**Kick-off memo: vertical take-off cargo drone**

Our customer supplies delivery systems to hospital laboratories and maintenance firms. It adds its own dispatch software and needs an electric cargo drone that rises and lands vertically but cruises on a fixed wing. Roads to its sites are slow and there are no runways. It will take 120 a year.

**Job**
- Cargo: 4.5 kg, in a box of 240 x 140 x 120 mm. One person loads it from the side, without tools, while the craft stands on its feet.
- Cruise at 90 km/h. Fly 40 km on one charge, with four minutes of hover in all.
- Take-off mass: 35 kg at most.

**Fit**
- Landing platforms allow 4.0 m of span and 2.5 m of length, with the rotors turning.
- It travels in a van with a 2.4 m load floor. Two people put it together in 15 minutes.
- The customer's charging cabinets fix the batteries: six-cell packs of 22.2 V and 16 Ah, 195 x 76 x 63 mm and 2.05 kg. They are used in series pairs, for 44.4 V.

**Loads and surroundings**
- 3 g in flight. Level landings at 2 g, with a quarter of each foot's load acting sideways.
- -10 to +40 °C, with showers.
- A person on the ground must be able to stop every drive by hand, and the pilot by radio. Neither may cut power to the steering.
- A damaged leg, motor controller or tail must be replaceable at the customer's base.

**Cost and making**
- Works cost: EUR 9,000 without batteries. Tooling for the airframe: EUR 80,000.
- We are a short-run builder of light fabricated structures. We have no laminating room, and this volume won't pay for matched metal moulds.

---

### What has to be lifted, and for how long

My mass budget is 23.5 kg empty and 28 kg with cargo. Adding up the pieces gives about 26.6 kg before leads, so I size for 31 kg, or 304 N.

Four 26-inch propellers each lift 76 N. Momentum theory gives 720 W apiece, or 1,110 W at the shaft with an assumed figure of merit of 0.65. With 85% motor efficiency, hover takes 4 x 1,110 / 0.85 / 44.4 = 118 A.

Four packs give 32 Ah. On rotors alone that lasts 16 minutes, but 40 km at 90 km/h takes 27. The wing has to do the travelling.

### Separate drives for lift and cruise

Tilting the front rotors would save a motor. But a propeller of 8.5-inch pitch advances only 21.6 m/s at 6,000 rpm, and cruise is 25 m/s. It would need a compromise propeller as well as two tilting joints. I use four fixed lift rotors and a tail pusher. Eight lift rotors would tolerate a failure, but the cost aim rules out four more motors and controllers.

The wing has about 1.1 m², so cruise needs a lift coefficient of 304 / (383 x 1.1) = 0.72. At an assumed lift-to-drag ratio of 8, drag is 38 N. At 70% propeller efficiency that takes about 1,360 W at the pusher's shaft and 36 A. Cruise uses 16 Ah and hover 8 Ah, out of 32.

### Torque at the five motors

At about 3,600 rpm a lift motor needs 1,110 / 380 = 2.9 N m. It is rated for 3.0 and peaks at 4.4, so peak thrust is 76 x 4.4 / 2.9 = 115 N, 1.5 times the weight. The continuous margin is thin. The pusher needs about 2.3 N m at 5,700 rpm, against 2.5 rated. All five motors drive directly, on their own ball bearings.

Each boom is rolled 5° outward. A diagonal pair of rotors then yaws the craft by its side thrust as well as its drag: 76 x sin 5° x 0.58 m = 3.8 N m per rotor, added to 2.9.

An aileron is about 700 x 60 mm. With a hinge coefficient of 0.4 it needs 383 x 0.7 x 0.06² x 0.4 = 0.39 N m. Its servo is rated for 0.9 and drives it 1:1. The ruddervators are smaller and use the same servo.

### Booms that carry rotors and legs

The boom spar is a 30 mm square tube of 6061-T6 with 1 mm walls. The front rotor stands 562 mm ahead of the nearer wing post, so peak thrust bends the spar by 65 N m. At the drilled section that is about 78 MPa, well below yield.

Each boom hangs on two posts, 187 mm apart. With only the front rotor pulling, the front post lifts with 115 x 749 / 187 = 460 N. An aluminium bush through a 25 mm plywood rib takes this, so the M6 screw clamps metal and doesn't crush wood. The motor mounts are milled from 7075, because one piece must hold the motor, clear the controller and plug into the spar.

Two front legs and a tail fin make three feet. Fixed legs are cheaper than folding ones. Each front foot carries 142 N at rest, so a 2 g landing gives 284 N upward and 71 N sideways. Because the leg leans by 5°, up to 96 N acts across it. The 12 mm leg pin then sees 96 x 283 / 170 = 160 MPa, and the 8 mm rod below it 197 MPa. Both are 7075.

### Skins without a laminating room

Bought-in carbon skins would be lighter but strain the cost aim. Injection moulds for skins over a metre long would break the tooling budget. I vacuum-form polycarbonate over one-sided tools and trim it on a router: 1.5 mm walls for fuselage and booms, 0.95 mm for wings and tail.

Polycarbonate is tough but not stiff, so bought carbon tubes carry the bending. At 3 g each wing lifts 456 N, about 0.59 m outside its joint: 269 N m. If the 30 x 27 mm main joiner takes it all, it sees 269,000 / 912 = 295 MPa. The tube supplier has to confirm that strength.

Ten webs in each wing divide the skins into strips mostly 40 to 54 mm wide. A 54 mm strip buckles at about 3.6 x 2,400 x (0.95 / 54)² = 2.7 MPa; twice the width would give a quarter of that.

Plastic also moves with temperature. From wing root to boom rib, 424 mm shrinks by 0.8 mm over 30 K. The tubes are bonded only in the boom rib and slide elsewhere. The spar tube stops 1.5 mm short at the root, and the joiners 2.5 mm short of their sleeves' floors.

Frames, ribs and decks are laser-cut plywood, which needs no tooling. The thick boom ribs are routed and drilled. Round fittings are turned. The tail root fairings are printed nylon, because they are small, hollow and double-curved.

### Cargo under the balance point

The rotors centre on y = 640 mm, the balancing lug is at 651 and the cargo floor's middle at 680. Loading therefore hardly shifts the balance. The packs sit far forward, against the weight of the tail.

The belly hatch is itself the cargo tray. The floor is 288 mm long and 172 to 186 mm wide, with about 134 mm of free height. For a 120 mm box to pass under the flank's edge, the tray must drop 43 mm. The belly stands 111 mm above the ground, so it can. Two sprung bolts catch the tray and two draw latches hold it.

### Power that can be stopped without losing control

Each string of two packs has a 200 A fuse. A contactor feeds five 100 A fuses, one for each 80 A controller. A button under the nose and a radio contact lie in series in the contactor's control loop, and either opens it. The power board is tapped ahead of the main fuses, so servos and autopilot stay alive.

Blind-mate plugs carry power and throttle signals through the wing roots, the boom seats and the tail seam. Lift controllers sit in windows under the booms, with their fins in the rotor wash, and come out downward. The pusher's controller comes out of the tail with its motor; a loop in its leads allows this.

### Building it and taking it apart

The plywood skeleton is bonded first and fitted with the autopilot and the battery sockets, then the two fuselage halves close over it. Contactor, fuse block and power board go in through the belly. Wings, booms, tail panels and tail cone are built separately. The cone includes the rear leg, so a damaged tail unbolts at four screws, after the antenna's lead is undone at the radio. Each front leg hangs on one screw, which is reached once the boom is off.

In the field the wings slide onto two joiners and take two hand screws each. Two screws hold each boom and two each tail panel, twelve in all. The lift propellers can stay on; the pusher's is fitted for flight, with one nut.

### Check against the brief

- **Payload, 4.5 kg:** to be tested; estimated thrust is 1.5 times weight.
- **Box and side loading:** met, with the room given above. The cargo straps are not in the parts list and must be added.
- **Cruise and 40 km:** to be tested; estimated use is 24 of 32 Ah. The pusher's propeller, about 20 x 12 inches, is not in the parts list and must be added for flight.
- **Take-off mass, 35 kg:** to be weighed; the estimate is about 31 kg before leads and parachute, which leaves about 4 kg for both. Above about 32 kg, hover exceeds the motors' rated torque.
- **Platform:** met, at 3.50 m span and 2.23 m length with rotors turning.
- **Van:** met; the longest piece is 2.11 m.
- **Assembly in 15 minutes:** to be tested.
- **Packs and 44.4 V:** met.
- **3 g:** to be tested, above all the wing skins against buckling.
- **Landing:** to be drop-tested. The rear boom bush has only 19 mm of wood around it.
- **Temperature and showers:** to be tested. The gaps free the wing's tubes, but the plywood rear spars are bonded to the skins and hold them back.
- **Stop by hand and radio:** met in the circuit, missed in reach: in plan the button lies only about 240 mm from the left front rotor's tips. That is too near for a hand: the button must move to the wing tips, one on each side, about 0.7 m clear of the blades.
- **Replacement at base:** met.
- **Cost and tooling:** not costed. Formed skins, laser-cut frames, fixed legs and four lift rotors serve them.
- **120 a year:** the chosen processes suit it; shop hours are not costed.

Of three weak spots I accept only the last. Losing one lift rotor in hover loses the craft. It must carry a parachute that stops all drives and fires by itself, over ground kept clear of people up to the height from which that works; with the leads, its mass may call for stronger lift motors. The balance point is only 79 mm behind the middle of the front feet, so it can tip forward if it lands while moving. These feet must stand further forward with their legs, as far as the balance point's height and the rubber's grip require; the fin will carry more, and the boom's back needs an opening over each leg's screw. And polycarbonate cracks under liquid thread locker, so screws in metal threads have nylon patches, except the boom screws, which are wired.

The model that follows still lacks these, and each holds up its release:
- parachute
- front feet further forward
- stop buttons at the wing tips
- cargo straps
- the pusher's propeller

design.py (build123d, millimetres) builds the pieces and their assembly, and ends with product, the parts list, where each made piece names the folder of its shop programs. Its other words: joins: how the copies of a body hold; cables: drawn only; order: each copy with the way it comes from, and how far; show: about six seconds of the product at work; carries: the load of its use; yearly: how many are made in a year; spec: the ratings, loads, sizes and flows of such a product; tools: tool points with their payload; balances: it walks, flies, swims or balances. Part 1 of 4:

FILE: design.py
"""VTOL fixed-wing cargo drone: four lift rotors on two booms, a tail pusher, ailerons and a V-tail.

x runs along the span (+x is the left wing), y aft from the nose, z up from the floor.
"""
import math
from functools import cache
from typing import NamedTuple

from build123d import *


LEFT, RIGHT = 1, -1
UPPER, LOWER = 1, -1

SHELL, SKIN = 1.5, 0.95  # walls of fuselage and booms; of wings and tail panels
BOND, GLUE = 0.09, 0.1  # half of the bond line between two half shells; the bond line under a skin
SKIRT, DRAFT, LIP = 4, 1.5, 0.5  # the tool's depth under the parting; its draft; the radius inside a trailing edge

# Fuselage: y, half width, bottom, top, fullness
HULL = [(0, 5, 210, 220, 2), (15, 38, 183, 254, 2.2), (40, 61, 162, 282, 2.3), (80, 83, 144, 311, 2.3), (150, 107, 128, 344, 2.4),
        (250, 128, 119, 370, 2.5), (350, 140, 115, 384, 2.5), (500, 147, 112, 394, 2.5), (650, 148, 111, 397, 2.5),
        (800, 147, 114, 394, 2.5), (950, 141, 127, 389, 2.5), (1100, 126, 153, 385, 2.4), (1280, 99, 194, 380, 2.3),
        (1400, 79, 221, 377, 2.3), (1550, 58, 250, 372, 2.2), (1700, 45, 274, 368, 2.1), (1820, 36.5, 290.5, 363.5, 2), (2000, 36, 291, 363, 2)]
NOSE_Y, NOSE_Z, CONE_Y, TAIL_Y, PUSHER_Z, SEAM = 3, 215, 1282, 1850, 327, 0.6
NOSE_BUSH = [(3.05, -12), (7.5, -12), (8, -11.5), (8, 0), (17.5, 0), (17.5, 0.4), (4.5, 2.8), (4.5, 7), (3.05, 7)]  # radius, height
# Wing root fairing: x, leading edge, trailing edge, swell above, swell below, fillet under its rear
FAIRING = [(66, 460, 915, 13, 38, 24), (88, 468, 913, 11, 36, 23), (108, 481, 910, 8, 30, 22), (125, 499, 906, 5, 19, 18), (139, 517, 902, 2, 7, 8), (152, 529, 898, 0, 0, 0.3), (166, 530, 897, 0, 0, 0)]
ROOT_X, ROOT_RIB, WING_ROOT_RIB = 160, 6, 9
# Hatches: front y, rear y, height of the side edge at the front and at the rear, above or below
FRONT_HATCH, REAR_HATCH = (81, 450, 251, 315, UPPER), (930, 1238, 323, 323, UPPER)
BELLY_HATCH = (518, 850, 216, 216, LOWER)
HATCH_CORNER, HATCH_BOW = 30, 190  # radii of the corners, and of the front hatch's front edge
LATCHES = {FRONT_HATCH: (66, 431), REAR_HATCH: (53, 1219)}  # x and y of each hatch's two latch levers
BOLT_REACH, BELLY_BOLT_GAP = 24, 18.5  # from a latch's lever to its bolt's tip; from the belly bolts' levers to their frames
SILL_WALL, SILL_LAND = 1.2, 11  # a sill's wall, and its width under the skin and under the hatch
SILL_Y = {FRONT_HATCH: 160, REAR_HATCH: REAR_HATCH[0]}  # where it begins; ahead of this the front hatch needs room to swing on its tongue
LATCH_SCREW_Y, LATCH_PITCH, LATCH_PLATE = 17, 8, (40, 16, 3)  # a draw latch's or keeper's two screws: their middle from the seam, and apart
VENT_Y, VENT_PITCH, VENT_Z, VENT = 1602, 13, 290, (24, 5, 75)  # four slots: length, width, slant
RECEIVER_Y, GNSS_Y, ANTENNA_Y, BELLY_LATCH_Y = 668, 856, 1340, 684
GNSS_PAD, ANTENNA_PAD = (44, 54, 5), (26, 46, 5, 6.5)  # width, length, rise, socket hole
RECEIVER, GNSS = (22, 33, 13), (35, 38, 14)
LEAD_HOLES, LEAD_X, LEAD_D = (RECEIVER_Y - 28, GNSS_Y + 35), 8, 5


class Panel(NamedTuple):
    """A lifting surface in its own frame: x along the span, y along the chord, z across it."""
    rows: tuple  # x, leading edge, trailing edge, thickness inside the skins
    camber: float
    wall: float
    length: float
    stations: tuple
    hinge: tuple = ()  # x and y of both ends of its control surface's hinge line


WING = Panel(((0, 0, 371, 52), (1460, 77, 338, 31)), 0.04, SKIN, 1460, (-40, 1500), ((740, 290), (1440, 283)))  # NACA 4414 to 4412
TAIL = Panel(((0, 0, 264, 27.5), (400, 139, 322, 19), (445, 155, 328, 17), (470, 168, 332, 14.5), (487, 187, 334, 11), (499, 218, 336, 6), (505, 262, 337, 1.1)),
             0, SKIN, 507, (-80, -40, 0, 40, 80, 120, 160, 200, 240, 280, 320, 356, 386, 410, 432, 450, 465, 477, 487, 494, 499, 503, 505), ((16, 213), (440, 277)))
FIN = Panel(((0, 0, 280, 20), (306, 222, 317, 12)), 0, SHELL, 306, (0, 340))
LEG = Panel(((0, 0, 145, 17.5), (278, 76, 152, 10)), 0, SHELL, 278.4, (-40, 320))
WING_AT, DIHEDRAL, INCIDENCE = (161, 528, 323), 1.2, 1.3
TAIL_AT, TAIL_RISE = (64, 1499, 344), 33
FIN_AT = (0, 1476, 310)
# Wing tip: length along its curve, lean, leading edge, trailing edge, thickness over chord
WING_TIP = [(-40, 0, 75, 339, 0.12), (0, 0, 77, 338, 0.12), (20, 2, 79, 338, 0.12), (41, 13, 83, 338, 0.115), (64, 26, 94, 338, 0.105), (86, 40, 113, 338, 0.095),
            (109, 52, 143, 338, 0.085), (131, 57, 179, 338, 0.075), (150, 58, 217, 338, 0.065), (161, 58, 250, 338, 0.055), (167, 58, 284, 338, 0.04)]
TIP_STATIONS = (-40, -25, -10, 5, 20, 35, 50, 64, 78, 91, 104, 116, 127, 137, 146, 153, 159, 163, 166)
WING_SCREW_Y, LUG = (611, 773), (123, 33, 17)  # the balancing lug on each root rib: place along the chord, half length, height
WING_SCREW, WING_SCREW_HEAD = (4, 25), (8, 20, 7)  # thread and shank; the T head's width, length and height
STUD, STUD_DEPTH, STUD_SOCKET = (8, 18, 16), 19, (14, 20)  # a wing stud's diameter, length and head; its axis under the skin; its socket's body and flange

# Booms, each rolled outward with its motors and leg
BOOM_X, BOOM_Z, BOOM_ROLL = 582, 298, 5
ROTOR_Y, POD_TIP, POD_HOLE = (60, 1220), 73, 95
# Pod and boom: distance from the pod's tip, half width, bottom, top, fullness
POD = [(0, 3, -2, 2, 2.2), (8, 24, -16, 12, 2.4), (30, 44, -26, 20, 2.6), (73, 56, -32, 24, 2.8), (108, 48, -31, 26, 2.8), (135, 33, -28, 26, 2.8),
       (165, 26, -25, 25, 2.8), (205, 23, -23, 23, 2.8), (730, 23, -23, 23, 2.8)]
SADDLE = [(0, 0), (460, 0), (510, 3), (540, 11), (575, 15), (800, 14), (840, 10), (880, 2), (920, 0), (1300, 0)]  # y, rise of the boom's back under the wing
BOOM_SCREW_Y, BOOM_SCREW_Z = (622, 809), (68, 51)  # the heads' undersides stand this high over the boom's axis
BOOM_SCREW, BOOM_THREAD, BOOM_COLLAR = (15, 11, 19), 16, (18, 6)  # head across and high, shank; the collar under the head
LEG_AT = (0, 462, -15)
LEG_PIN, LEG_PIN_Y, LEG_PIN_X, LEG_SPAR = 12, 550, 180, (8, 25)  # the pin ends LEG_PIN_X down the leg; the rod below it, and its depth in the pin
LEG_SOLE, LEG_HEAD, LEG_FOOT, FIN_FOOT = 3, 12, (66, 11, 2), (66, 9, 4)  # the rubber feet: length, width, thickness
# Propeller blade, 26 x 8.5 in: radius, leading edge, chord, pitch, thickness over chord
BLADE = [(10, 12, 24, 0, 0.24), (26, 13, 26, 0, 0.22), (44, 14, 30, 6, 0.19), (64, 17, 48, 14, 0.12), (88, 20, 61, 17, 0.09), (120, 21, 62, 15, 0.08), (160, 20, 57, 12, 0.075),
         (205, 18, 49, 10, 0.07), (250, 15, 39, 8, 0.07), (290, 12, 29, 7, 0.07), (316, 9, 21, 6, 0.07), (330, 5, 12, 6, 0.08)]
PROP_ANGLES = (0, 3, 4, 2)
MOTOR_D, MOTOR_H, MOTOR_Z, MOTOR_PCD, PROP_PCD, PROP_HUB, HUB_PLATE = 89, 47, -8, 32, 20, 7, (28, 4)
HUB_BORE, HUB_RECESS = 8, (6, 2)
PUSHER_D, PUSHER_H, PUSHER_PCD = 72, 58, 36

# Inside of the booms
SPAR, SPAR_WALL, SPAR_END, TONGUE = 30, 1, 174, 48  # square tube; it ends SPAR_END short of each rotor
SPAR_PLATE, BOOM_STRIP = (28, 28, 3), (1, 10, 200, 1080)  # the doubler at each post and leg; the strip behind each seam: thickness, width, ends
MOUNT_SCREWS, BOOM_FORMER_Y, BOOM_PLUG_Y = (198, 214), (242, 440, 930, 1038), 722
MOUNT_PLATE, MOUNT_STEP, MOUNT_WALL, MOUNT_HOLE = 42, 47, 3, 12
MOUNT_NECK, MOUNT_RELIEF, MOUNT_SLOT = (-2, 2), (54, 171, 3), (155, 190, 7)  # the floor over the controller; ends and corner radius of the room under it, and of the slot for its leads
POST_THREADS = ((5, 4.2, 12), (6, 5, 14))  # below and on top: thread, core, depth
POST_D, POST_FLANGE = 10, (28, 2)
BUSH, BUSH_Z = (14, 22, 3.5), (18, 22.5)  # body, flange and its thickness; where the front and the rear post bear on their bushes
ESC, ESC_Y, ESC_BODY, ESC_HOLES, ESC_SEAT = (35, 84, 19), 112, 13, 56, 9  # a motor controller; its middle from the rotor's axis; its height without fins; its screws apart, and their seats
ESC_PLUG = (20, 14, 8, 8)  # width, length, thickness, and the height of its middle
# Inside of the wings and tail panels
JOINER_LENGTH, MAIN_JOINER, REAR_JOINER = 1236, (650, 340, 30), (749, 335, 16)  # y, z, diameter; they end short of the sleeves' floors, which draw in as the skins shrink
SLEEVE_LENGTH, SPAR_TUBE, WING_PLUG = 462, (167, 10, 22, 1464), (722, 334)
GROWTH = 1.5  # the carbon tubes are bonded in the boom rib only and stop this short of the root, so that the skins grow and shrink freely
RIB, BOOM_RIB, BOOM_RIB_X, TIP_RIB, REAR_SPAR = 3, 25, 424, 9, 9
# Webs of the skins' own plastic part them into strips that do not buckle: y, inner and outer end
WEBS = (*((y, 16, BOOM_RIB_X - BOOM_RIB / 2) for y in (90, 142, 182, 236)),
        *((y, BOOM_RIB_X + BOOM_RIB / 2, end - RIB / 2) for y, end in ((62, 735), (102, 910), (142, 1265), (182, 1265), (266, 735))), (222, 468, 910 - RIB / 2))
WEB, WEB_BRIDGE, WEB_RIM, WEB_PITCH = 1.5, 7, 6, 62  # thickness; depth where it crosses a rib; rim and pitch of its openings
NOSE_STRIP_X, NOSE_STRIP = {WING: (11, 1454), TAIL: (8, 400)}, (0.8, 10)  # the strip behind the leading edge's seam: its ends; its wall and depth
RIB_X = {WING: (215, 580, 735, 910, 1265, 1460), TAIL: (3, 135, 268, 447)}
TAIL_TUBES, TAIL_TUBE_D, SOCKET_DEPTH, TAIL_LOCK_X, TAIL_LEAD_Y = ((70, 137), (126, 272)), 12, 58, -7, 98  # each tube's y and outer end
TAIL_TUBE_WALL, TAIL_LOCK_Z = 2, (12, -8)  # where a locking screw's head and nut bear
HINGE_DROP, HINGE_OPEN, KNUCKLE = 2.8, 32, 3
HINGE_X = {WING: (40, 205, 372, 510, 655), TAIL: (25, 102, 205, 305, 405)}  # along the hinge line; one stands beside the horn
HINGE_PIN, HINGE_REACH, HINGE_DIP = 4, (12, 20), (25, 8)  # the barbed shanks: diameter; length and dip in the spar and in the surface
SERVO, SERVO_LUGS, SERVO_OUTPUT, COVER = (15, 36, 30), 44, 8, 1  # case; lug holes apart; output from the case's end; the cover's sheet
SERVO_MIDDLE, SERVO_RIB, SERVO_PILOT = (-19.5, SERVO_OUTPUT - SERVO[1] / 2), 12, (1.6, 9)  # the case's middle from the arm; its rib's thickness; the screws' holes
LINKAGE = {WING: (355, -3), TAIL: (86, -8)}  # the horn's place along the hinge, and the servo's height under it
HORN_EYE, HORN, HORN_SLOT, PUSHROD, BALL = (8, -26), 3, (19, 18, -2.5), 55, 7  # the slot: y, length, floor
AILERON_RANGE, RUDDERVATOR_RANGE = (-28, 22), (-20, 28)  # down, up
# Inside of the fuselage
FRAME, PLATE, RING, TAB = 6, 4, 24, 30
SLOT, BOLT_HOLE = (TAB + 0.2, PLATE + 0.3), 4.5
BATTERY_FRAME_Y, FIN_FRAME_Y, BULKHEAD = 179, 1712, 18
KEEL_X, KEEL_Z, CENTRE_Z, DECK_Z, SHELF_Z, TRAY_Z, CARGO_Z = 85, (278, 364), 320, 290, 252, 164, 139  # decks by their upper faces
# Strips that back the seam between the half shells: first y, last y, above or below
SEAM_STRIPS = ((84, 515, LOWER), (853, 1276, LOWER), (453, 915, UPPER), (1288, 1465, LOWER), (1356, 1560, UPPER))
SEAM_STRIP, LIMBER = (12, 6), (15, 8)  # width and depth; x and diameter of the notches through which water runs to the belly hatch
LONGERON, LONGERON_Z = (16, 6), BELLY_HATCH[2] + 5  # width and thickness; its middle, between the belly hatch's seam and the latch plate
PACK, PACK_Y, STRAP_Y = (76, 195, 63), 280, (230, 330)
FUSE, FUSE_X, FUSE_Y = (70, 30, 24), 40, 424
PACK_PLUG, PACK_PLUG_X, PACK_PLUG_Y, POLES = (28, 13, 24, 18), (18, 54), 435, 14  # width, thickness, the plug's and the socket's length
CONTACTOR, CONTACTOR_Y, FUSE_BLOCK, FUSE_BLOCK_Y, BUS_Z = (60, 80, 26), 600, (110, 76, 28), WING_PLUG[0], 297  # the heavy leads run at BUS_Z
UNIT_LUG, FUSE_BLOCK_LUG = (7, 3), -28  # a screw lug's hole from its case, and its thickness; the fuse block's lugs from its middle
STOP_Y = PACK_Y + (PACK[1] + PLATE) / 2 + 0.5
BOARD, BOARD_CORNER, BOARD_Y, BOARD_HOLES, STANDOFF = (100, 70, 1.6), 3, 810, (90, 60), 8
# The power board's plugs: from the two battery strings; to the autopilot and to the servo rails
BOARD_INPUTS, BOARD_PLUGS, AIRSPEED_Z = ((-32, -29), (-17, -29)), ((-29, 28), (29, 28)), 180
CONE_BOLTS, CONE_DOWEL, CONE_PLUG_Z = ((52, 336), (52, 238)), (72, 287, 6, 18), 255  # the dowels: x, z, diameter, length
PLUG, PLUG_HEAD, PLUG_BACK, PLUG_PINS = 20, 8, (16, 6), (4.5, 10)  # the round back: diameter, length; the pins: diameter, pitch
AUTOPILOT, AUTOPILOT_Y, RADIO, RADIO_X = (45, 95, 31), 1005, (40, 62, 14), 52
ARMING_SWITCH, SWITCH_D = (20, 125), 12  # under the nose, where a hand reaches it from ahead of the rotors
BULKHEAD_VENTS = (43, 13)  # circle, diameter
TAIL_RING = [(32.4, -30), (34.45, -30), (34.45, 0.2), (32.9, 0.2), (32.4, -0.3)]
ESC_TRAY, ESC_TRAY_Z, PUSHER_ESC_Y = (44, 36, 148, 2), 308, 1750  # width in the fin frame and in the cup, length, sheet; its upper face
SERVICE_LOOP = (16, 1400, 252, 32, 15)  # in the pusher controller's leads: x, y and z of its start; radius, pitch
BULKHEAD_CUP = [(6, 2), (36, 2), (36, 0.2), (32.35, 0.2), (32.35, -27.4), (31.75, -28), (28.3, -28), (28.3, -2), (6, -2)]
CONE_SCREW, CONE_SCREW_ANGLES = 22, (0, 68)  # from the skin's edge; below the level on each side

WING_FRAME = Pos(WING_AT) * Rot(0, -DIHEDRAL, 0) * Rot(-INCIDENCE, 0, 0)
TAIL_FRAME = Pos(TAIL_AT) * Rot(0, -TAIL_RISE, 0)
FIN_FRAME = Pos(FIN_AT) * Rot(0, 90, 0)
BOOM_FRAME = Pos(BOOM_X, 0, BOOM_Z) * Rot(0, BOOM_ROLL, 0)
LEG_FRAME = Pos(LEG_AT) * Rot(0, 90, 0)  # in the boom
FRAMES = {WING: WING_FRAME, TAIL: TAIL_FRAME}
ALONG_X, AFT, FORWARD, DOWN = Rot(0, 90, 0), Rot(-90, 0, 0), Rot(90, 0, 0), Rot(180, 0, 0)  # where a piece's z points
OVER, ABOUT = Rot(0, 180, 0), Rot(0, 0, 180)
BASE = (Align.CENTER, Align.CENTER, Align.MIN)
TOP = (Align.CENTER, Align.CENTER, Align.MAX)


# ---------------------------------------------------------------- curves, lofts and places

def between(rows, at):
    """The row at any place, on curves that pass through the given rows and never overshoot them."""
    rates = [[(v - u) / (b[0] - a[0]) for u, v in zip(a, b)] for a, b in zip(rows, rows[1:])]
    slopes = [rates[0], *([2 * p * q / (p + q) if p * q > 0 else 0 for p, q in zip(a, b)] for a, b in zip(rates, rates[1:])), rates[-1]]
    k = max(0, min(len(rows) - 2, sum(r[0] <= at for r in rows) - 1))
    h = rows[k + 1][0] - rows[k][0]
    t = (at - rows[k][0]) / h
    return [(1 + 2 * t) * (1 - t) ** 2 * a + t * (1 - t) ** 2 * h * p + t * t * (3 - 2 * t) * b + t * t * (t - 1) * h * q
            for a, b, p, q in zip(rows[k], rows[k + 1], slopes[k], slopes[k + 1])]


def curve(points, ways=None):
    return Edge.make_spline([Vector(p) for p in points], ways, parameters=list(range(len(points))), scale=False)


def end_way(points):
    """The direction in which a curve through the points ends."""
    a, b, c = map(Vector, points[-3:])
    return (a - b * 4 + c * 3) / 2


def closed(edges, *corners):
    """A face bounded by the edges, and by straight lines from their end through the corners to their start."""
    path = [edges[-1] @ 1, *map(Vector, corners), edges[0] @ 0]
    return Face(Wire(edges + [Edge.make_line(a, b) for a, b in zip(path, path[1:]) if (a - b).length > 1e-6]))


def lofted(sections):
    with BuildPart() as body:
        loft(sections)
    return body.part


def handed(part, side):
    return part if side == LEFT else mirror(part, Plane.YZ, mode=Mode.PRIVATE)


def mirrored(place):
    """The place on the right side that answers to one on the left."""
    plane = Plane(place)
    flip = lambda v: Vector(-v.X, v.Y, v.Z)
    return Location(Plane(flip(plane.origin), x_dir=-flip(plane.x_dir), z_dir=flip(plane.z_dir)))


def both(*places, turn=Rot()):
    """The places on the left, then those on the right, where a piece that is not symmetric gets a turn."""
    return [*places, *(mirrored(place) * turn for place in places)]


def point(place, *at):
    return (place * Pos(*at)).position


def way(place, *along):
    return point(place, *along) - place.position


def across(y):
    return Pos(0, y, 0) * FORWARD


def on_circle(d, start=45):
    return [Rot(0, 0, start + 90 * k) * Pos(d / 2, 0, 0) for k in range(4)]


def seat(body, near, toward, along=(0, 1, 0), lift=0.0):
    """A place on a body's surface, found from a point outside it: z along the normal, y toward along."""
    at, normal = min(body.find_intersection_points(Axis(near, toward)), key=lambda hit: (hit[0] - Vector(near)).length)
    return Location(Plane(at + normal * lift, x_dir=Vector(along).cross(normal), z_dir=normal))


# ---------------------------------------------------------------- round bodies: fuselage and booms

def blunt(rows, at):
    """A row of a body with a round nose at 0."""
    return between([(math.sqrt(r[0] + 0.3), *r[1:]) for r in rows], math.sqrt(at + 0.3))[1:]


def hull_row(y):
    return y, *blunt(HULL, y)


def back_slope(y):
    return math.degrees(math.atan(hull_row(y + 0.5)[3] - hull_row(y - 0.5)[3]))


def boom_row(y):
    w, z0, z1, n = blunt(POD, min(y - ROTOR_Y[0], ROTOR_Y[1] - y) + POD_TIP)
    return y, w, z0, z1 + between(SADDLE, y)[1], n


def inset(row_at, y, wall, slide=True):
    """The row one wall further in. With slide it moves along the body too, which keeps the wall even at a nose."""
    (_, w, z0, z1, n), a, b = row_at(y), row_at(y - 0.05), row_at(y + 0.05)
    rates = [(b[1] - a[1]) * 10, (a[2] - b[2]) * 10, (b[3] - a[3]) * 10]
    mean = sum(rates) / 3 * slide
    shift = wall * mean / math.hypot(1, mean)
    dw, d0, d1 = (wall * math.hypot(1, rate) - rate * shift for rate in rates)
    return y + shift, w - dw, z0 + d0, z1 - d1, n


def arch(half, high, n, at, past=0.0):
    """Half of a superellipse that leans in from its feet by the draft; at(u, v) places it. The feet may reach past the parting."""
    lean, points = math.tan(math.radians(DRAFT)), []
    for k in range(17):
        c, s = math.cos(k * math.pi / 16), abs(math.sin(k * math.pi / 16))
        r = (abs(c) ** n + s ** n) ** (-1 / n)
        points.append(((half - lean * high * r * s) * r * c, high * r * s))
    step = points[1][1] + 3 * past
    points[0], points[-1] = (half + past * lean, -past), (-half - past * lean, -past)
    return curve([at(u, v) for u, v in points], [Vector(at(-lean * step, rise)) - Vector(at(0, 0)) for rise in (step, -step)])


def hull_section(y, w, z0, z1, n, past=None):
    """The left half of a section, or without past all of it."""
    mid, half = (z0 + z1) / 2, (z1 - z0) / 2
    if past is None:
        return closed([arch(half, w, n, lambda u, v, side=side: (side * v, y, mid + side * u)) for side in (LEFT, RIGHT)])
    return closed([arch(half, w - BOND, n, lambda u, v: (BOND + v, y, mid + u), past)])


@cache
def hull(wall=0.0, whole=False):
    """The fuselage's outer body, or with a wall the room in it."""
    stations = [HULL[-1][0] * (0.6 * (k / 43) ** 2 + 0.4 * (k / 43) ** 1.5) for k in range(44)]
    return lofted([hull_section(*inset(hull_row, y, wall), None if whole else min(SKIRT, 1 + y / 4) * bool(wall)) for y in stations])


def hull_x(y, z, wall=0.0):
    _, w, z0, z1, n = inset(hull_row, y, wall, False)
    half, x = (z1 - z0) / 2, 0
    for _ in range(6):
        x = w * (1 - (abs(z - z0 - half) / (half - math.tan(math.radians(DRAFT)) * x)) ** n) ** (1 / n)
    return x


@cache
def boom_body(side, wall=0.0):
    """The upper or lower half of a boom's outer body, or with a wall the room in it."""
    front, rear = ROTOR_Y[0] - POD_TIP, ROTOR_Y[1] + POD_TIP
    steps = [0, 1.5, 5, 11, 20, 32, 47, 64, 82, 100, 118, 136, 156, 180, 210, 245, 285, 330, 368, 400, 430, 462, 495, 525, 550, 575, 600, 634]
    sections = []
    for y in [front + d for d in steps] + [rear - d for d in reversed(steps)]:
        y, w, z0, z1, n = inset(boom_row, y, wall)
        high = (z1 if side == UPPER else -z0) - BOND
        sections.append(closed([arch(w, high, n, lambda u, v: (u, y, side * (BOND + v)), min(SKIRT, high / 2) * bool(wall))]))
    return lofted(sections)


def hatch_edge(hatch, y):
    """Where a hatch's side edge lies, across the cutter's view."""
    y0, y1, z0, z1, side = hatch
    height = z0 + (z1 - z0) * (y - y0) / (y1 - y0)
    return (side * height - hull_x(y, height)) / math.sqrt(2)


def hatch_outline(hatch, gap=0.0):
    """A hatch's edge as the cutter sees it, 45 degrees off the upright: the plane and the sketch on it."""
    y0, y1, _, _, side = hatch
    across = lambda y: hatch_edge(hatch, y) + gap
    corner, crown, bow = y0, hull_row(y0)[3] / math.sqrt(2), HATCH_BOW * (hatch == FRONT_HATCH)
    for _ in range(5 * bool(bow)):
        corner = y0 + bow - gap - math.sqrt((bow - gap) ** 2 - (crown - across(corner)) ** 2)
    edge = [(y, across(y)) for k in range(7) for y in [corner + (y1 - corner) * k / 6]]
    edge[0], edge[-1] = (corner + gap, edge[0][1]), (y1 - gap, edge[-1][1])
    front = [Edge.make_tangent_arc((y0 + gap, crown), (0, -1), edge[0])] if bow else []
    with BuildSketch() as outline:
        add(closed([*front, curve(edge)], (y1 - gap, 350), (y0 + gap, 350)))
        fillet(outline.vertices().sort_by(Axis.Y)[:2], HATCH_CORNER - gap)
    return Plane((0, 0, 0), x_dir=(0, 1, 0), z_dir=(side, 0, 1)), outline.sketch


def hatch_prism(hatch, gap=0.0):
    plane, outline = hatch_outline(hatch, gap)
    return extrude(plane * outline, 600, both=True, mode=Mode.PRIVATE)


@cache
def switch_seat():
    return seat(hull(0, True), (*ARMING_SWITCH, 0), (0, 0, 1))


@cache
def latch_seat(hatch, wall=SHELL):
    return seat(hull(wall, True), (*LATCHES[hatch], 500), (0, 0, -1))


@cache
def draw_latch_seat(side):
    """On the left flank: the middle between the two screws of the draw latch above the belly hatch's seam, or of its keeper below."""
    rise = LATCH_SCREW_Y * (0.99 if side == UPPER else -0.97)
    return seat(hull(0, True), (200, BELLY_LATCH_Y, BELLY_HATCH[2] + rise), (-1, 0, 0), (0, 0, 1), 0.02 if side == UPPER else 0.17)


def draw_latch_screws(side):
    return [draw_latch_seat(side) * Pos(0, end * LATCH_PITCH / 2, 0) for end in (-1, 1)]


@cache
def belly_bolts():
    """The two sprung bolts at the ends of the belly hatch, each pointing at its frame."""
    places = []
    for end, toward in zip(BELLY_HATCH, (-1, 1)):
        y = end - toward * (FRAME / 2 + BELLY_BOLT_GAP)
        slope = math.degrees(math.atan2(hull_room(y + 10)[1] - hull_room(y - 10)[1], 20))
        places.append(Pos(0, y, hull_room(y)[1] + 0.05) * Rot(slope, 0, 0) * (OVER if toward > 0 else DOWN))
    return places


# ---------------------------------------------------------------- aerofoils

def ordinate(u, thickness, camber, side):
    """A NACA four-digit section of chord 1."""
    half = 5 * thickness * (0.2969 * math.sqrt(u) - 0.126 * u - 0.3516 * u ** 2 + 0.2843 * u ** 3 - 0.1036 * u ** 4)
    return camber * ((0.8 * u - u * u) / 0.16 if u < 0.4 else (0.2 + 0.8 * u - u * u) / 0.36) + side * half


def foil(x, lead, trail, thickness, camber, lip=LIP, swell=(0, 0)):
    """Points from the trailing edge along the underside, round the nose and back."""
    shares = [1 - math.cos(k * math.pi / 24) for k in range(13)]
    chord, path = trail - lead, [(u, LOWER) for u in shares[:0:-1]] + [(u, UPPER) for u in shares]
    rise = lambda u, side: side * (lip * u + swell[side == LOWER] * 2.6 * math.sqrt(u) * (1 - u))
    return [Vector(x, lead + u * chord, chord * ordinate(u, thickness, camber, side) + rise(u, side)) for u, side in path]


def grown(ring_at, x, wall, slide=True):
    """The section at x, one wall further out. With slide its points move along x too, which keeps the wall even at a tip."""
    ring, before, after, out = ring_at(x), ring_at(x - 0.05), ring_at(x + 0.05), []
    for k, p in enumerate(ring):
        normal = (after[k] - before[k]).cross(ring[min(k + 1, len(ring) - 1)] - ring[max(k - 1, 0)]).normalized()
        flat = Vector(0, normal.Y, normal.Z)
        out.append(p + (normal if slide else flat / flat.dot(flat)) * wall)
    return out


def outer_ring(panel, x, more=0.0):
    return grown(lambda x: panel_ring(panel, x), x, panel.wall + more, False)


def foil_face(ring):
    """A whole section with a round trailing edge."""
    k = len(ring) // 2
    nose, gap = (ring[k + 1] - ring[k - 1]) / 2, ring[-1] - ring[0]
    aft = ((ring[0] + ring[-1]) / 2 - ring[k]).normalized()
    nose -= aft * nose.dot(aft)
    return closed([curve(ring[:k + 1], [-end_way(ring[::-1]), nose]), curve(ring[k:], [nose, end_way(ring)]),
                   Edge.make_three_point_arc(ring[-1], ring[0] + gap / 2 + aft * gap.length / 2, ring[0])])


def panel_row(panel, x):
    """Leading edge, trailing edge and thickness over chord, inside the skins."""
    _, lead, trail, thickness = between(panel.rows, x)
    lead, trail = lead + panel.wall, trail - panel.wall - LIP
    return lead, trail, thickness / (trail - lead)


def panel_ring(panel, x):
    return foil(x, *panel_row(panel, x), panel.camber)


def panel_z(panel, x, y, side):
    """The height of a skin's inner face."""
    lead, trail, thickness = panel_row(panel, x)
    u = min(max((y - lead) / (trail - lead), 0), 1)
    return (trail - lead) * ordinate(u, thickness, panel.camber, side) + side * LIP * u


def nose_curve(ring, side, wall=0.0):
    """The upper or lower face of a section, from its nose aft."""
    half = ring[len(ring) // 2::side]
    nose = Vector(half[0].X, half[0].Y, side * (BOND if wall else -SKIRT))
    return curve([nose, *half[1:]], [Vector(0, 0, half[1].Z - 3 * nose.Z), end_way(half)])


def half_section(ring, side, wall=0.0):
    """The upper or lower half of a room's section, which reaches past the parting, or with a wall that of the outer body."""
    half, back = ring[len(ring) // 2::side], nose_curve(ring, side, wall)
    nose, end = back @ 0, half[-1]
    foot = Vector(end.X, end.Y + LIP + 0.7 * wall, side * (BOND if wall else -0.2))
    reach = (1.1 if wall else 1.2) * (foot - end).length
    edges = [back, curve([end, foot], [end_way(half).normalized() * reach, Vector(0, 0, -side * reach)])]
    corners = [foot, *([] if wall else [Vector(foot.X, foot.Y, -side * SKIRT)]), nose]
    return Wire(edges + [Edge.make_line(a, b) for a, b in zip(corners, corners[1:])])


def half_body(ring_at, stations, side, wall=0.0, place_at=lambda x: Pos()):
    """Half of a lifting surface's outer body, or without a wall the room in it. With more than two stations, the last one closes its tip."""
    rings = [grown(ring_at, x, wall, x not in (stations[0], stations[-1])) if wall else ring_at(x) for x in stations]
    if wall and len(stations) > 2:
        rings[-1] = [p + Vector(wall, 0, 0) for p in grown(lambda x: [p + Vector(x, 0, 0) for p in ring_at(stations[-1])], 0, 0.45 * wall)]
    return Solid.make_loft([place_at(x) * half_section(ring, side, wall) for x, ring in zip(stations, rings)])


@cache
def panel_body(panel, side, room=False):
    return half_body(lambda x: panel_ring(panel, x), panel.stations, side, 0 if room else panel.wall)


def tip_place(along):
    """A place on the wing tip's curve, in the wing."""
    place = Pos(WING.length + min(along, 0), 0, 0)
    for k in range(round(along)):
        place = Pos(way(Rot(0, -between(WING_TIP, k + 0.5)[1], 0), 1, 0, 0)) * place
    return place * Rot(0, -between(WING_TIP, along)[1], 0)


def tip_ring(along):
    _, _, lead, trail, thickness = between(WING_TIP, along)
    return foil(along, lead + SKIN, trail - SKIN - LIP, thickness, WING.camber * min(1, thickness / 0.11))


@cache
def tip_body(side, room=False):
    return half_body(tip_ring, TIP_STATIONS, side, 0 if room else SKIN, lambda along: tip_place(along) * Pos(-along, 0, 0))


def fairing_ring(x):
    _, lead, trail, *swell, drop = between(FAIRING, x)
    ring = foil(x, lead, trail, panel_row(WING, 0)[2], WING.camber, 1, swell)
    ring = [p - Vector(0, 0, drop * math.sqrt((p.Y - lead) / (trail - lead)) * (k < len(ring) // 2)) for k, p in enumerate(ring)]
    return [p + Vector(0, 0, WING_AT[2] - (p.Y - WING_AT[1]) * math.tan(math.radians(INCIDENCE))) for p in ring]


@cache
def fairing(room=False):
    return lofted([foil_face(fairing_ring(x) if room else grown(fairing_ring, x, SHELL, False)) for x in range(FAIRING[0][0], FAIRING[-1][0] + 1, 5)])


def hinge_frame(panel):
    """In the panel: x along the hinge from its inner end, y aft."""
    inner, outer = (Vector(x, y, panel_z(panel, x, y, UPPER) + panel.wall - HINGE_DROP) for x, y in panel.hinge)
    along = (outer - inner).normalized()
    return Location(Plane(inner, x_dir=along, z_dir=Vector(0, 0, 1) - along * along.Z))


@cache
def flap_sizes(panel):
    """A control surface's length, its chord at both ends, the fall of its upper face and its wedge angle."""
    (x0, y0), (x1, y1) = panel.hinge
    sweep, chords, falls, wedges = math.atan2(y1 - y0, x1 - x0), [], [], []
    for x, y in panel.hinge:
        chord = between(panel.rows, x)[2] - y
        chord = (between(panel.rows, x - chord * math.sin(sweep))[2] - y) / math.cos(sweep)
        top, under = (math.atan2(side * panel_z(panel, x, y, side) - LIP, chord) for side in (UPPER, LOWER))
        chords.append(chord / math.cos(top)), falls.append(top), wedges.append(top + under)
    return math.hypot(x1 - x0, y1 - y0), chords, math.degrees(sum(falls) / 2), math.degrees(sum(wedges) / 2)


def linkage(panel):
    """In the hinge's frame: the control surface, its horn, the servo's output and the two ball pins."""
    x, z = LINKAGE[panel]
    flap = Rot(-flap_sizes(panel)[2], 0, 0)
    eye = point(flap, x, *HORN_EYE)
    output = Vector(x, -math.sqrt(PUSHROD ** 2 - z ** 2), z)
    return flap, flap * Pos(x, 0, 0), output, eye + output - Vector(x, 0, 0), eye


def pierce(frame, start, along, z=0.0):
    """Where a line crosses the plane at height z of a frame, in that frame."""
    a, d = point(frame.inverse(), *start), way(frame.inverse(), *along)
    return a + d * ((z - a.Z) / d.Z)


def boom_on_wing(y, side):
    """Where the boom's upright through y meets the wing's upper or lower skin, in the wing's frame."""
    start, along = point(BOOM_FRAME, 0, y, 0), way(BOOM_FRAME, 0, 0, 1)
    near = pierce(WING_FRAME, start, along)
    return pierce(WING_FRAME, start, along, panel_z(WING, near.X, near.Y, side))


def wing_screw_seat(y):
    """Where a wing screw's head bears on the upper skin, over the middle of the root rib."""
    x = WING_ROOT_RIB / 2
    before, at, after = (point(WING_FRAME, x, along, panel_z(WING, x, along, UPPER)) for step in (-1, 0, 1) for along in [y - WING_AT[1] + step])
    return Pos(ROOT_X + x, at.Y, at.Z) * Rot(math.degrees(math.atan2(after.Z - before.Z, after.Y - before.Y)), 0, 0) * Pos(0, 0, SKIN + 0.05)


def stud_place(y):
    """Where a wing stud crosses the seam: z along the stud, x against its screw."""
    return wing_screw_seat(y) * Pos(-WING_ROOT_RIB / 2, 0, -STUD_DEPTH) * ALONG_X


def hinge_pins(panel, fixed):
    """In the hinge's frame for the spar, in the surface's own for the surface: each hinge, with z along its shank."""
    return [Pos(x, 0, 0) * (Rot(HINGE_DIP[0], 0, 0) * FORWARD if fixed else Rot(-HINGE_DIP[1], 0, 0) * AFT) for x in HINGE_X[panel]]


def cone_screws():
    """On the left of the tail ring: z points outward along each screw."""
    return [Pos(0, TAIL_Y - CONE_SCREW, PUSHER_Z) * Rot(0, 90 + angle, 0) * Pos(0, 0, TAIL_RING[1][0]) for angle in CONE_SCREW_ANGLES]


# ---------------------------------------------------------------- skins

def slab(y0, y1):
    return Solid.make_box(500, y1 - y0, 600, Plane((-250, y0, -100)))


def make_fuselage_half(side):
    with BuildPart() as half:
        add(hull() & slab(NOSE_Y, CONE_Y - BOND))
        add(split(fairing(), Plane.YZ.offset(ROOT_X - ROOT_RIB - BOND), Keep.BOTTOM, mode=Mode.PRIVATE))
        add(hull(SHELL) + fairing(True), mode=Mode.SUBTRACT)
        for hatch in (FRONT_HATCH, REAR_HATCH, BELLY_HATCH):
            add(hatch_prism(hatch), mode=Mode.SUBTRACT)
        with Locations(*draw_latch_screws(UPPER)):
            Cylinder(1.7, 10, mode=Mode.SUBTRACT)
        if side == LEFT:
            with Locations(*[(LEAD_X, y, 400) for y in LEAD_HOLES]):
                Cylinder(LEAD_D / 2, 40, mode=Mode.SUBTRACT)
            with Locations(switch_seat()):
                Cylinder(SWITCH_D / 2 + 0.1, 10, mode=Mode.SUBTRACT)  # for the arming switch
    return handed(half.part, side)


@cache
def vents():
    with BuildSketch(Plane.YZ) as slots:
        with Locations(*[(VENT_Y + VENT_PITCH * k, VENT_Z + k) for k in range(4)]):
            SlotOverall(*VENT)
    return slots.sketch


def cone_holes(side):
    """Drilled holes of a tail cone half, as on the left: a point on each axis, its direction, its diameter."""
    inward = way(TAIL_FRAME, -1, 0, 0)
    holes = [(point(TAIL_FRAME, 0, y, 0), inward, TAIL_TUBE_D + 0.5) for y, _ in TAIL_TUBES]
    holes += [(point(TAIL_FRAME, 0, TAIL_LEAD_Y, 0), inward, 6)]
    holes += [(point(place, 0, 0, 10), way(place, 0, 0, -1), 8.5) for place in cone_screws()]  # the heads bear on the tail ring, clear of the skin
    return holes + [(Vector(LEAD_D, ANTENNA_Y, 390), Vector(0, 0, -1), LEAD_D)] * (side == LEFT)


def make_cone_half(side):
    """Half of the tail cone with its fin leg."""
    with BuildPart() as half:
        add(hull() & slab(CONE_Y + BOND, TAIL_Y))
        add(FIN_FRAME * split(panel_body(FIN, UPPER), Plane.YZ.offset(FIN.length), Keep.BOTTOM, mode=Mode.PRIVATE))
        add(hull(SHELL) + FIN_FRAME * panel_body(FIN, UPPER, True), mode=Mode.SUBTRACT)
        extrude(vents(), 80, mode=Mode.SUBTRACT)
        for at, along, d in cone_holes(side):
            add(Solid.make_cylinder(d / 2, 40, Plane(at, z_dir=along)), mode=Mode.SUBTRACT)
    return handed(half.part, side)


def latch_slots(hatch):
    """The slot for a latch's lever, on the plane of the hatch's outline."""
    plane = hatch_outline(hatch)[0]
    with BuildSketch() as slot:
        if hatch in LATCHES:
            at = plane.to_local_coords(point(latch_seat(hatch), 0, -4, SHELL / 2))
            with Locations((at.X, at.Y)):
                SlotOverall(14, 4.5)
    return slot.sketch


def belly_slots():
    """The slots for the levers of the belly hatch's bolts, in plan."""
    with BuildSketch() as slots:
        with Locations(*[(0, point(place, 0, -4, SHELL / 2).Y) for place in belly_bolts()]):
            SlotOverall(14, 4.5, 90)
    return slots.sketch


def make_hatch(hatch):
    with BuildPart() as lid:
        add(hull(0, True) & slab(hatch[0] - 10, hatch[1] + 10))
        add(hull(SHELL, True), mode=Mode.SUBTRACT)
        for side in (LEFT, RIGHT):
            add(handed(hatch_prism(hatch, SEAM), side), mode=Mode.INTERSECT)
        if hatch in LATCHES:
            plane = hatch_outline(hatch)[0]
            slot = extrude(plane * latch_slots(hatch), 500, mode=Mode.PRIVATE)
            add([slot, mirror(slot, Plane.YZ, mode=Mode.PRIVATE)], mode=Mode.SUBTRACT)
        else:
            extrude(belly_slots(), 160, mode=Mode.SUBTRACT)
            with Locations(*both(*draw_latch_screws(LOWER))):
                Cylinder(1.7, 10, mode=Mode.SUBTRACT)
    return lid.part


def sill_place(hatch):
    """On the centre plane, level with a hatch's side edge and with y along it, in the middle of its sill."""
    y0, y1, z0, z1, _ = hatch
    y, slope = (SILL_Y[hatch] + y1) / 2, (z1 - z0) / (y1 - y0)
    return Pos(0, y, z0 + slope * (y - y0)) * Rot(math.degrees(math.atan(slope)), 0, 0)


def make_sill(hatch, side):
    """Bonded under the edge of a hatch's opening, up to its rear frame: the hatch lies on it and laps it."""
    place = sill_place(hatch)
    along = way(place, 0, 1, 0)
    with BuildPart() as sill:
        Box(200, (hatch[1] - SILL_Y[hatch] - FRAME - 2 * GLUE - 2 * SILL_LAND * along.Z) / along.Y, 2 * SILL_LAND, align=(Align.MIN, Align.CENTER, Align.CENTER))
        add(place.inverse() * hull(SHELL + GLUE, True), mode=Mode.INTERSECT)
        add(place.inverse() * hull(SHELL + GLUE + SILL_WALL, True), mode=Mode.SUBTRACT)
    return handed(sill.part, side)


def servo_window(panel):
    """The middle of the servo's window, in the panel."""
    return hinge_frame(panel) * Pos(linkage(panel)[2] + Vector(-SERVO[2] / 2 + 1, -7, 0))


@cache
def skin_windows(panel, side):
    """What is routed out of a wing's or tail panel's skin."""
    (x0, y0), (x1, y1) = panel.hinge
    sweep = math.degrees(math.atan2(y1 - y0, x1 - x0))
    with BuildSketch() as windows:
        with Locations(Pos(x0, y0) * Rot(0, 0, sweep) * Pos(-1.5, -0.6 if side == UPPER else -KNUCKLE / 2)):
            Rectangle(flap_sizes(panel)[0] + 3, 90, align=(Align.MIN, Align.MIN))
        fillet(windows.vertices(), 1.6)
        if side == LOWER:
            at = servo_window(panel).position
            with Locations(Pos(at.X, at.Y) * Rot(0, 0, sweep)):
                RectangleRounded(SERVO[2] + 16, SERVO[1] + 22, 3)
        if panel is WING:
            with Locations(*[tuple(boom_on_wing(y, side))[:2] for y in BOOM_SCREW_Y]):
                Circle((BOOM_COLLAR[0] if side == UPPER else BUSH[1]) / 2 + 0.8)
            if side == LOWER:
                with Locations(tuple(boom_on_wing(BOOM_PLUG_Y, side))[:2]):
                    RectangleRounded(PLUG + 4, PLUG + 3, 2)
            else:
                with Locations(*[tuple(point(WING_FRAME.inverse() * wing_screw_seat(y), 0, 0, -SKIN / 2))[:2] for y in WING_SCREW_Y]):
                    Circle(WING_SCREW[0] / 2 + 0.4)
    return windows.sketch


def make_skin(panel, face, side):
    """The upper or lower skin of a wing or tail panel."""
    with BuildPart() as skin:
        add(panel_body(panel, face))
        extrude(skin_windows(panel, face), 60, both=True, mode=Mode.SUBTRACT)
        add(panel_body(panel, face, True), mode=Mode.SUBTRACT)
        Box(panel.length, 800, 200, align=(Align.MIN, Align.CENTER, Align.CENTER), mode=Mode.INTERSECT)
    return handed(skin.part, side)


def flap_section(panel, x, chord):
    _, _, fall, wedge = flap_sizes(panel)
    top, edge, bevel, slope = HINGE_DROP - 0.1, 2 * (LIP + panel.wall), math.radians(HINGE_OPEN + fall), math.tan(math.radians(wedge))
    on_bevel = lambda z: (KNUCKLE / 2 + GLUE) / math.cos(bevel) - z * math.tan(bevel)
    foot = (top - edge - slope * (chord - on_bevel(0))) / (1 + slope * math.tan(bevel))
    nose = (on_bevel(0) - 1) / math.tan(bevel)
    return [(x, y, z) for y, z in ((1, top), (chord, top), (chord, top - edge), (on_bevel(foot), foot), (1, nose))]


def make_flap(panel, side):
    """An aileron or ruddervator about its hinge, bevelled underneath to swing down, with the slot for its horn and the holes for its hinges."""
    length, chords, _, _ = flap_sizes(panel)
    with BuildPart() as flap:
        loft([Face(Wire.make_polygon(flap_section(panel, x, chord))) for x, chord in zip((0, length), chords)], ruled=True)
        with BuildSketch(Plane.XY.offset(HORN_SLOT[2])):
            with Locations((LINKAGE[panel][0], HORN_SLOT[0])):
                SlotOverall(HORN_SLOT[1], HORN + 0.2, 90)
        extrude(amount=-20, mode=Mode.SUBTRACT)
        with Locations(*hinge_pins(panel, False)):
            Cylinder(HINGE_PIN / 2 + 0.1, HINGE_REACH[1] + 0.5, align=BASE, mode=Mode.SUBTRACT)
    return handed(flap.part, side)


def strip_place(panel):
    """In the panel: x along the leading edge, from the inner end of its strip."""
    inner, outer = (Vector(x, panel_row(panel, x)[0]) for x in NOSE_STRIP_X[panel])
    return Pos(inner) * Rot(0, 0, math.degrees(math.atan2(outer.Y - inner.Y, outer.X - inner.X)))


def nose_body(panel, wall):
    """The room in a panel's nose, one wall further in, about its strip's place."""
    (x0, x1), sections = NOSE_STRIP_X[panel], []
    for x in (x0 - 20 + (x1 - x0 + 40) * k / 5 for k in range(6)):
        points = []
        for side in (LOWER, UPPER):
            edge = nose_curve(panel_ring(panel, x), side)
            for share in ((SKIRT + run) / edge.length for run in (1.2, 3.5, 6, 9, 13, 18, 25)[::side]):
                points.append(point(strip_place(panel).inverse(), *(edge @ share + (edge % share).cross(Vector(side, 0, 0)) * wall)))
        sections.append(closed([Edge.make_spline(points)]))
    return lofted(sections)


def make_nose_strip(panel, side=LEFT):
    """Both skins lap it at the leading edge."""
    (x0, x1), (wall, depth) = NOSE_STRIP_X[panel], NOSE_STRIP
    with BuildPart() as strip:
        add(nose_body(panel, GLUE))
        with Locations((0, depth, 0)):
            Box(x1 - x0, 2 * depth, 80, align=(Align.MIN, Align.MAX, Align.CENTER), mode=Mode.INTERSECT)
        add(nose_body(panel, GLUE + wall), mode=Mode.SUBTRACT)
    return handed(strip.part, side)


def make_tip_skin(face, side):
    """The upper or lower skin of the upturned tip, which meets the wing's on the last rib."""
    with BuildPart() as skin:
        add(tip_body(face))
        add(tip_body(face, True), mode=Mode.SUBTRACT)
        split(bisect_by=Plane.YZ.offset(WING.length + 2 * BOND))
    return handed(skin.part, side)


def make_tail_root(side):
    """The fairing between the cone and a tail panel. It guides the panel's two tubes and takes their locking screws."""
    rings = [[p + Vector(x, 0, 0) for p in outer_ring(TAIL, 0, swell)] for x, swell in ((-0.3, 0), (-12, 1), (-48, 5))]
    with BuildPart() as root:
        loft([foil_face(ring) for ring in rings])
        add(Pos(GLUE, 0, 0) * TAIL_FRAME.inverse() * hull(0, True), mode=Mode.SUBTRACT)
        with BuildSketch(Plane.YZ):
            with Locations(*[(y, 0) for y, _ in TAIL_TUBES]):
                Circle(TAIL_TUBE_D / 2 + 0.15)
            with Locations((TAIL_LEAD_Y, 0)):
                Circle(4.6)
            with Locations((38, 0), (168, 0)):
                SlotOverall(40, 15)
        extrude(amount=-60, mode=Mode.SUBTRACT)
        with Locations(*[(TAIL_LOCK_X, y, TAIL_LOCK_Z[0]) for y, _ in TAIL_TUBES]):
            Cylinder(1.7, 40, align=TOP, mode=Mode.SUBTRACT)
            Cylinder(3.3, 8, align=BASE, mode=Mode.SUBTRACT)
        with BuildSketch(Plane.XY.offset(TAIL_LOCK_Z[1])):  # pockets for M3 nuts
            with Locations(*[(TAIL_LOCK_X, y) for y, _ in TAIL_TUBES]):
                RegularPolygon(2.9, 6, major_radius=False)
        extrude(amount=-12, mode=Mode.SUBTRACT)
    return handed(root.part, side)


def saddle():
    """What the wing takes from the boom's back: its underside and a run-out behind it, as a face in the wing's frame."""
    ring = outer_ring(WING, BOOM_X - WING_AT[0] - 8, 0.7)
    under, up = ring[len(ring) // 2::-1], Vector(0, 0, 40)
    end = under[-1] + Vector(0, 10, 10)
    return closed([curve(under, [Vector(0, 0, under[1].Z - under[0].Z), end_way(under)]), Edge.make_tangent_arc(under[-1], (0, 1, 0), end)], end + up, under[0] + up)


def leg_outline(x, more):
    """The leg's outer section, a little larger, in the boom's plan."""
    return foil_face([Vector(p.Z, p.Y + LEG_AT[1]) for p in outer_ring(LEG, x, more)])

@cache
def boom_windows(face):
    with BuildSketch() as windows:
        with Locations(*[(0, y) for y in ROTOR_Y]):
            if face == UPPER:
                Circle(POD_HOLE / 2)
            else:  # these reach the motor's screws and drain the pod
                with PolarLocations(MOTOR_PCD / 2, 4, 45):
                    Circle(4.5)
        if face == LOWER:
            add(leg_outline(0, 0.5))
            with Locations((0, ROTOR_Y[0] + ESC_Y), (0, ROTOR_Y[1] - ESC_Y)):  # the controllers' fins lie open to the rotors' wash
                RectangleRounded(ESC[0] + 4, ESC[1] + 2 * ESC_PLUG[1] + 2, 2)
    return windows.sketch


def make_boom_skin(face, side=LEFT):
    """Half of a boom with both pods. The upper half is cut to the wing's underside."""
    with BuildPart() as skin:
        add(boom_body(face))
        add(boom_body(face, SHELL), mode=Mode.SUBTRACT)
        extrude(boom_windows(face), 60, both=True, mode=Mode.SUBTRACT)
        if face == UPPER:
            extrude(BOOM_FRAME.inverse() * WING_FRAME * saddle(), 45, both=True, mode=Mode.SUBTRACT)
    return handed(skin.part, side)


def make_leg_skin(face):
    """Half of a fin leg, which passes the boom's skin and stands under its spar."""
    with BuildPart() as skin:
        add(panel_body(LEG, face))
        add(panel_body(LEG, face, True), mode=Mode.SUBTRACT)
        with Locations((LEG.length / 2, 0, 0)):
            Box(LEG.length - 2 * BOND, 400, 60, mode=Mode.INTERSECT)
    return skin.part


def make_nose_bush():
    """Closes the nose, and holds the pitot tube in its collar. z points forward from the skin's edge."""
    with BuildPart() as bush:
        with BuildSketch(Plane.XZ):
            Polygon(*NOSE_BUSH, align=None)
        revolve(axis=Axis.Z)
    return bush.part


def make_pad(y, width, length, rise, socket=None):
    """A flat oval seat on the fuselage's back, with its top at z = 0."""
    with BuildPart() as pad:
        loft([Face(Wire.make_ellipse(width / 2 + grow, length / 2 + grow, Plane.XY.offset(z))) for z, grow in ((0, 0), (-14, 5))])
        add(Pos(0, -y, GLUE - hull_row(y)[3] - rise) * hull(0, True), mode=Mode.SUBTRACT)
        add(Pos(0, 0, -rise) * Rot(back_slope(y), 0, 0) * Box(3, 2 * length, 1.6, mode=Mode.PRIVATE), mode=Mode.SUBTRACT)  # clears the seam
        if socket:
            Cylinder(socket / 2, 20, mode=Mode.SUBTRACT)
            with Locations((0, 0, -2.5)):
                Cylinder(8, 10, align=TOP, mode=Mode.SUBTRACT)
    return pad.part


def make_propeller(hand):
    """Two carbon blades; hand 1 turns anticlockwise, seen from above."""
    sections = []
    for r, lead, chord, pitch, thickness in BLADE:
        place = Pos(r, 0, PROP_HUB / 2 + r / 200) * Rot(pitch, 0, 0) * Rot(0, 0, 180)
        sections.append(foil_face([point(place, *p) for p in foil(0, -lead, chord - lead, thickness, 0.03 * min(1, pitch / 6), 0.3)]))
    blade = lofted(sections)
    with BuildPart() as propeller:
        Cylinder(HUB_PLATE[0] / 2 + 1, PROP_HUB, align=BASE)
        with PolarLocations(0, 2):
            add(blade)
        with Locations((0, 0, PROP_HUB)):
            Cylinder(HUB_PLATE[0] / 2 + 0.5, 4, align=BASE, mode=Mode.SUBTRACT)
        Hole(5)
        with PolarLocations(PROP_PCD / 2, 4, 45):
            Hole(1.6)
    return handed(propeller.part, hand)


# ---------------------------------------------------------------- frames, decks and ribs

@cache
def hull_room(y):
    """Half width, bottom and top of the room in the fuselage."""
    reach = lambda z, along: seat(hull(SHELL), Vector(BOND, y, z) + Vector(along) * 400, -Vector(along)).position
    z0, z1 = (reach(250, (0, 0, side)).Z for side in (LOWER, UPPER))
    return reach((z0 + z1) / 2, (1, 0, 0)).X, z0, z1


def frame_outline(y, thickness, more=0.0):
    """The largest section that fits the fuselage on both faces of a frame."""
    widths, bottoms, tops = zip(*(hull_room(y + face * thickness / 2) for face in (-1, 1)))
    w, z0, z1 = min(widths) - GLUE - more, max(bottoms) + GLUE + more, min(tops) - GLUE - more
    return closed([arch((z1 - z0) / 2, w, hull_row(y)[4], lambda u, v, side=side: (side * v, (z0 + z1) / 2 + side * u, 0)) for side in (LEFT, RIGHT)])


def ring_window(y, z0, z1):
    with BuildSketch() as window:
        add(frame_outline(y, FRAME, RING))
        with Locations((0, z0)):
            Rectangle(400, z1 - z0, align=(Align.CENTER, Align.MIN), mode=Mode.INTERSECT)
    return window.sketch


def deck_slots(z, x):
    return [Pos(side * x, z - PLATE / 2) * Face.make_rect(*SLOT) for side in (LEFT, RIGHT)]


def bolt_holes(hatch):
    """Where a hatch's two latch bolts pass the frame behind it. They bear near the top, and have their play below and beside."""
    bolt = pierce(across(hatch[1] - FRAME / 2), point(latch_seat(hatch), 0, 0, -7), way(latch_seat(hatch), 0, 1, 0))
    return [Pos(side * bolt.X, bolt.Y - 0.45) * Face(Wire.make_circle(BOLT_HOLE / 2)) for side in (LEFT, RIGHT)]


def belly_bolt_hole(k):
    """Where one of the belly hatch's bolts enters its frame. It bears near the bottom."""
    low = min(pierce(across(BELLY_HATCH[k] + face * FRAME / 2), point(belly_bolts()[k], 0, 0, -7), way(belly_bolts()[k], 0, 1, 0)).Y for face in (-1, 1))
    return Pos(0, low + 0.6) * Face(Wire.make_circle(BOLT_HOLE / 2))


def tongue_notch(hatch):
    return Pos(0, hull_row(hatch[0])[3]) * Face.make_rect(17, 22)


def window(width, height, x, z, radius=10):
    with BuildSketch() as opening:
        with Locations((x, z)):
            RectangleRounded(width, height, radius)
    return opening.sketch


@cache
def seam_z(y, side):
    """The height of a seam strip's outer face."""
    return seat(hull(SHELL), (SEAM_STRIP[0] / 2, y, 250 + side * 400), (0, 0, -side)).position.Z - side * GLUE


def make_seam_strip(k):
    """Both half shells lie on it and are bonded to it."""
    (y0, y1, side), (width, depth) = SEAM_STRIPS[k], SEAM_STRIP
    edge = [(y, seam_z(y, side)) for n in range(13) for y in [y0 + GLUE + (y1 - y0 - 2 * GLUE) * n / 12]]
    with BuildPart() as strip:
        with BuildSketch(Plane.YZ):
            with BuildLine():
                Spline(edge)
                Spline([(y, z - side * depth) for y, z in edge])
                for y, z in (edge[0], edge[-1]):
                    Line((y, z), (y, z - side * depth))
            make_face()
            for y in LEAD_HOLES:
                if side == UPPER and y0 < y < y1:
                    with Locations((y, seam_z(y, side))):
                        Rectangle(10, 2.4, mode=Mode.SUBTRACT)  # clears a grommet
        extrude(amount=width / 2, both=True)
    return strip.part


def make_belly_longeron():
    """Stiffens the flank's free edge over the belly hatch, from frame to frame."""
    (width, thickness), y0, y1 = LONGERON, BELLY_HATCH[0] + FRAME / 2 + GLUE, BELLY_HATCH[1] - FRAME / 2 - GLUE
    flank = lambda y: seat(hull(SHELL), (400, y, LONGERON_Z - thickness / 2), (-1, 0, 0)).position.X - GLUE
    edge = [(flank(y), y) for n in range(9) for y in [y0 + (y1 - y0) * n / 8]]
    with BuildPart() as longeron:
        with BuildSketch():
            with BuildLine():
                Spline(edge)
                Spline([(x - width, y) for x, y in edge])
                for x, y in (edge[0], edge[-1]):
                    Line((x, y), (x - width, y))
            make_face()
        extrude(amount=thickness / 2, both=True)
    return longeron.part


def seam_notches(y):
    """Where the seam strips pass a frame, and where water does."""
    width, depth = SEAM_STRIP
    notches = [Pos(0, seam_z(y, side)) * Face.make_rect(width + 0.2, 2 * depth + 1.4) for y0, y1, side in SEAM_STRIPS if y0 < y < y1]
    limbers = [Pos(side * LIMBER[0], hull_room(y)[1] + 1) * Face(Wire.make_circle(LIMBER[1] / 2)) for side in (LEFT, RIGHT)]
    return notches + limbers * (y < CONE_Y - FRAME)


def frame(y, *openings, thickness=FRAME, extra=None):
    """A plywood frame across the fuselage; its sketch is x and height."""
    with BuildPart() as plate:
        with BuildSketch():
            add(frame_outline(y, thickness))
            if extra:
                add(extra)
            for opening in (*openings, *seam_notches(y)):
                add(opening, mode=Mode.SUBTRACT)
        extrude(amount=thickness / 2, both=True)
    return plate.part


def make_nose_frame():
    return frame(FRONT_HATCH[0], window(96, 76, 0, 239, 30), tongue_notch(FRONT_HATCH))


def make_battery_frame():
    return frame(BATTERY_FRAME_Y, window(400, 200, 0, 345), window(120, 48, 0, 204), *deck_slots(TRAY_Z, 45))


def make_front_hatch_frame():
    """Its cross bar carries the shelf with the battery sockets."""
    y = FRONT_HATCH[1]
    return frame(y, ring_window(y, 176, SHELF_Z - 14), ring_window(y, SHELF_Z + 10, 352), *deck_slots(SHELF_Z, 45), *deck_slots(TRAY_Z, 45), *bolt_holes(FRONT_HATCH))
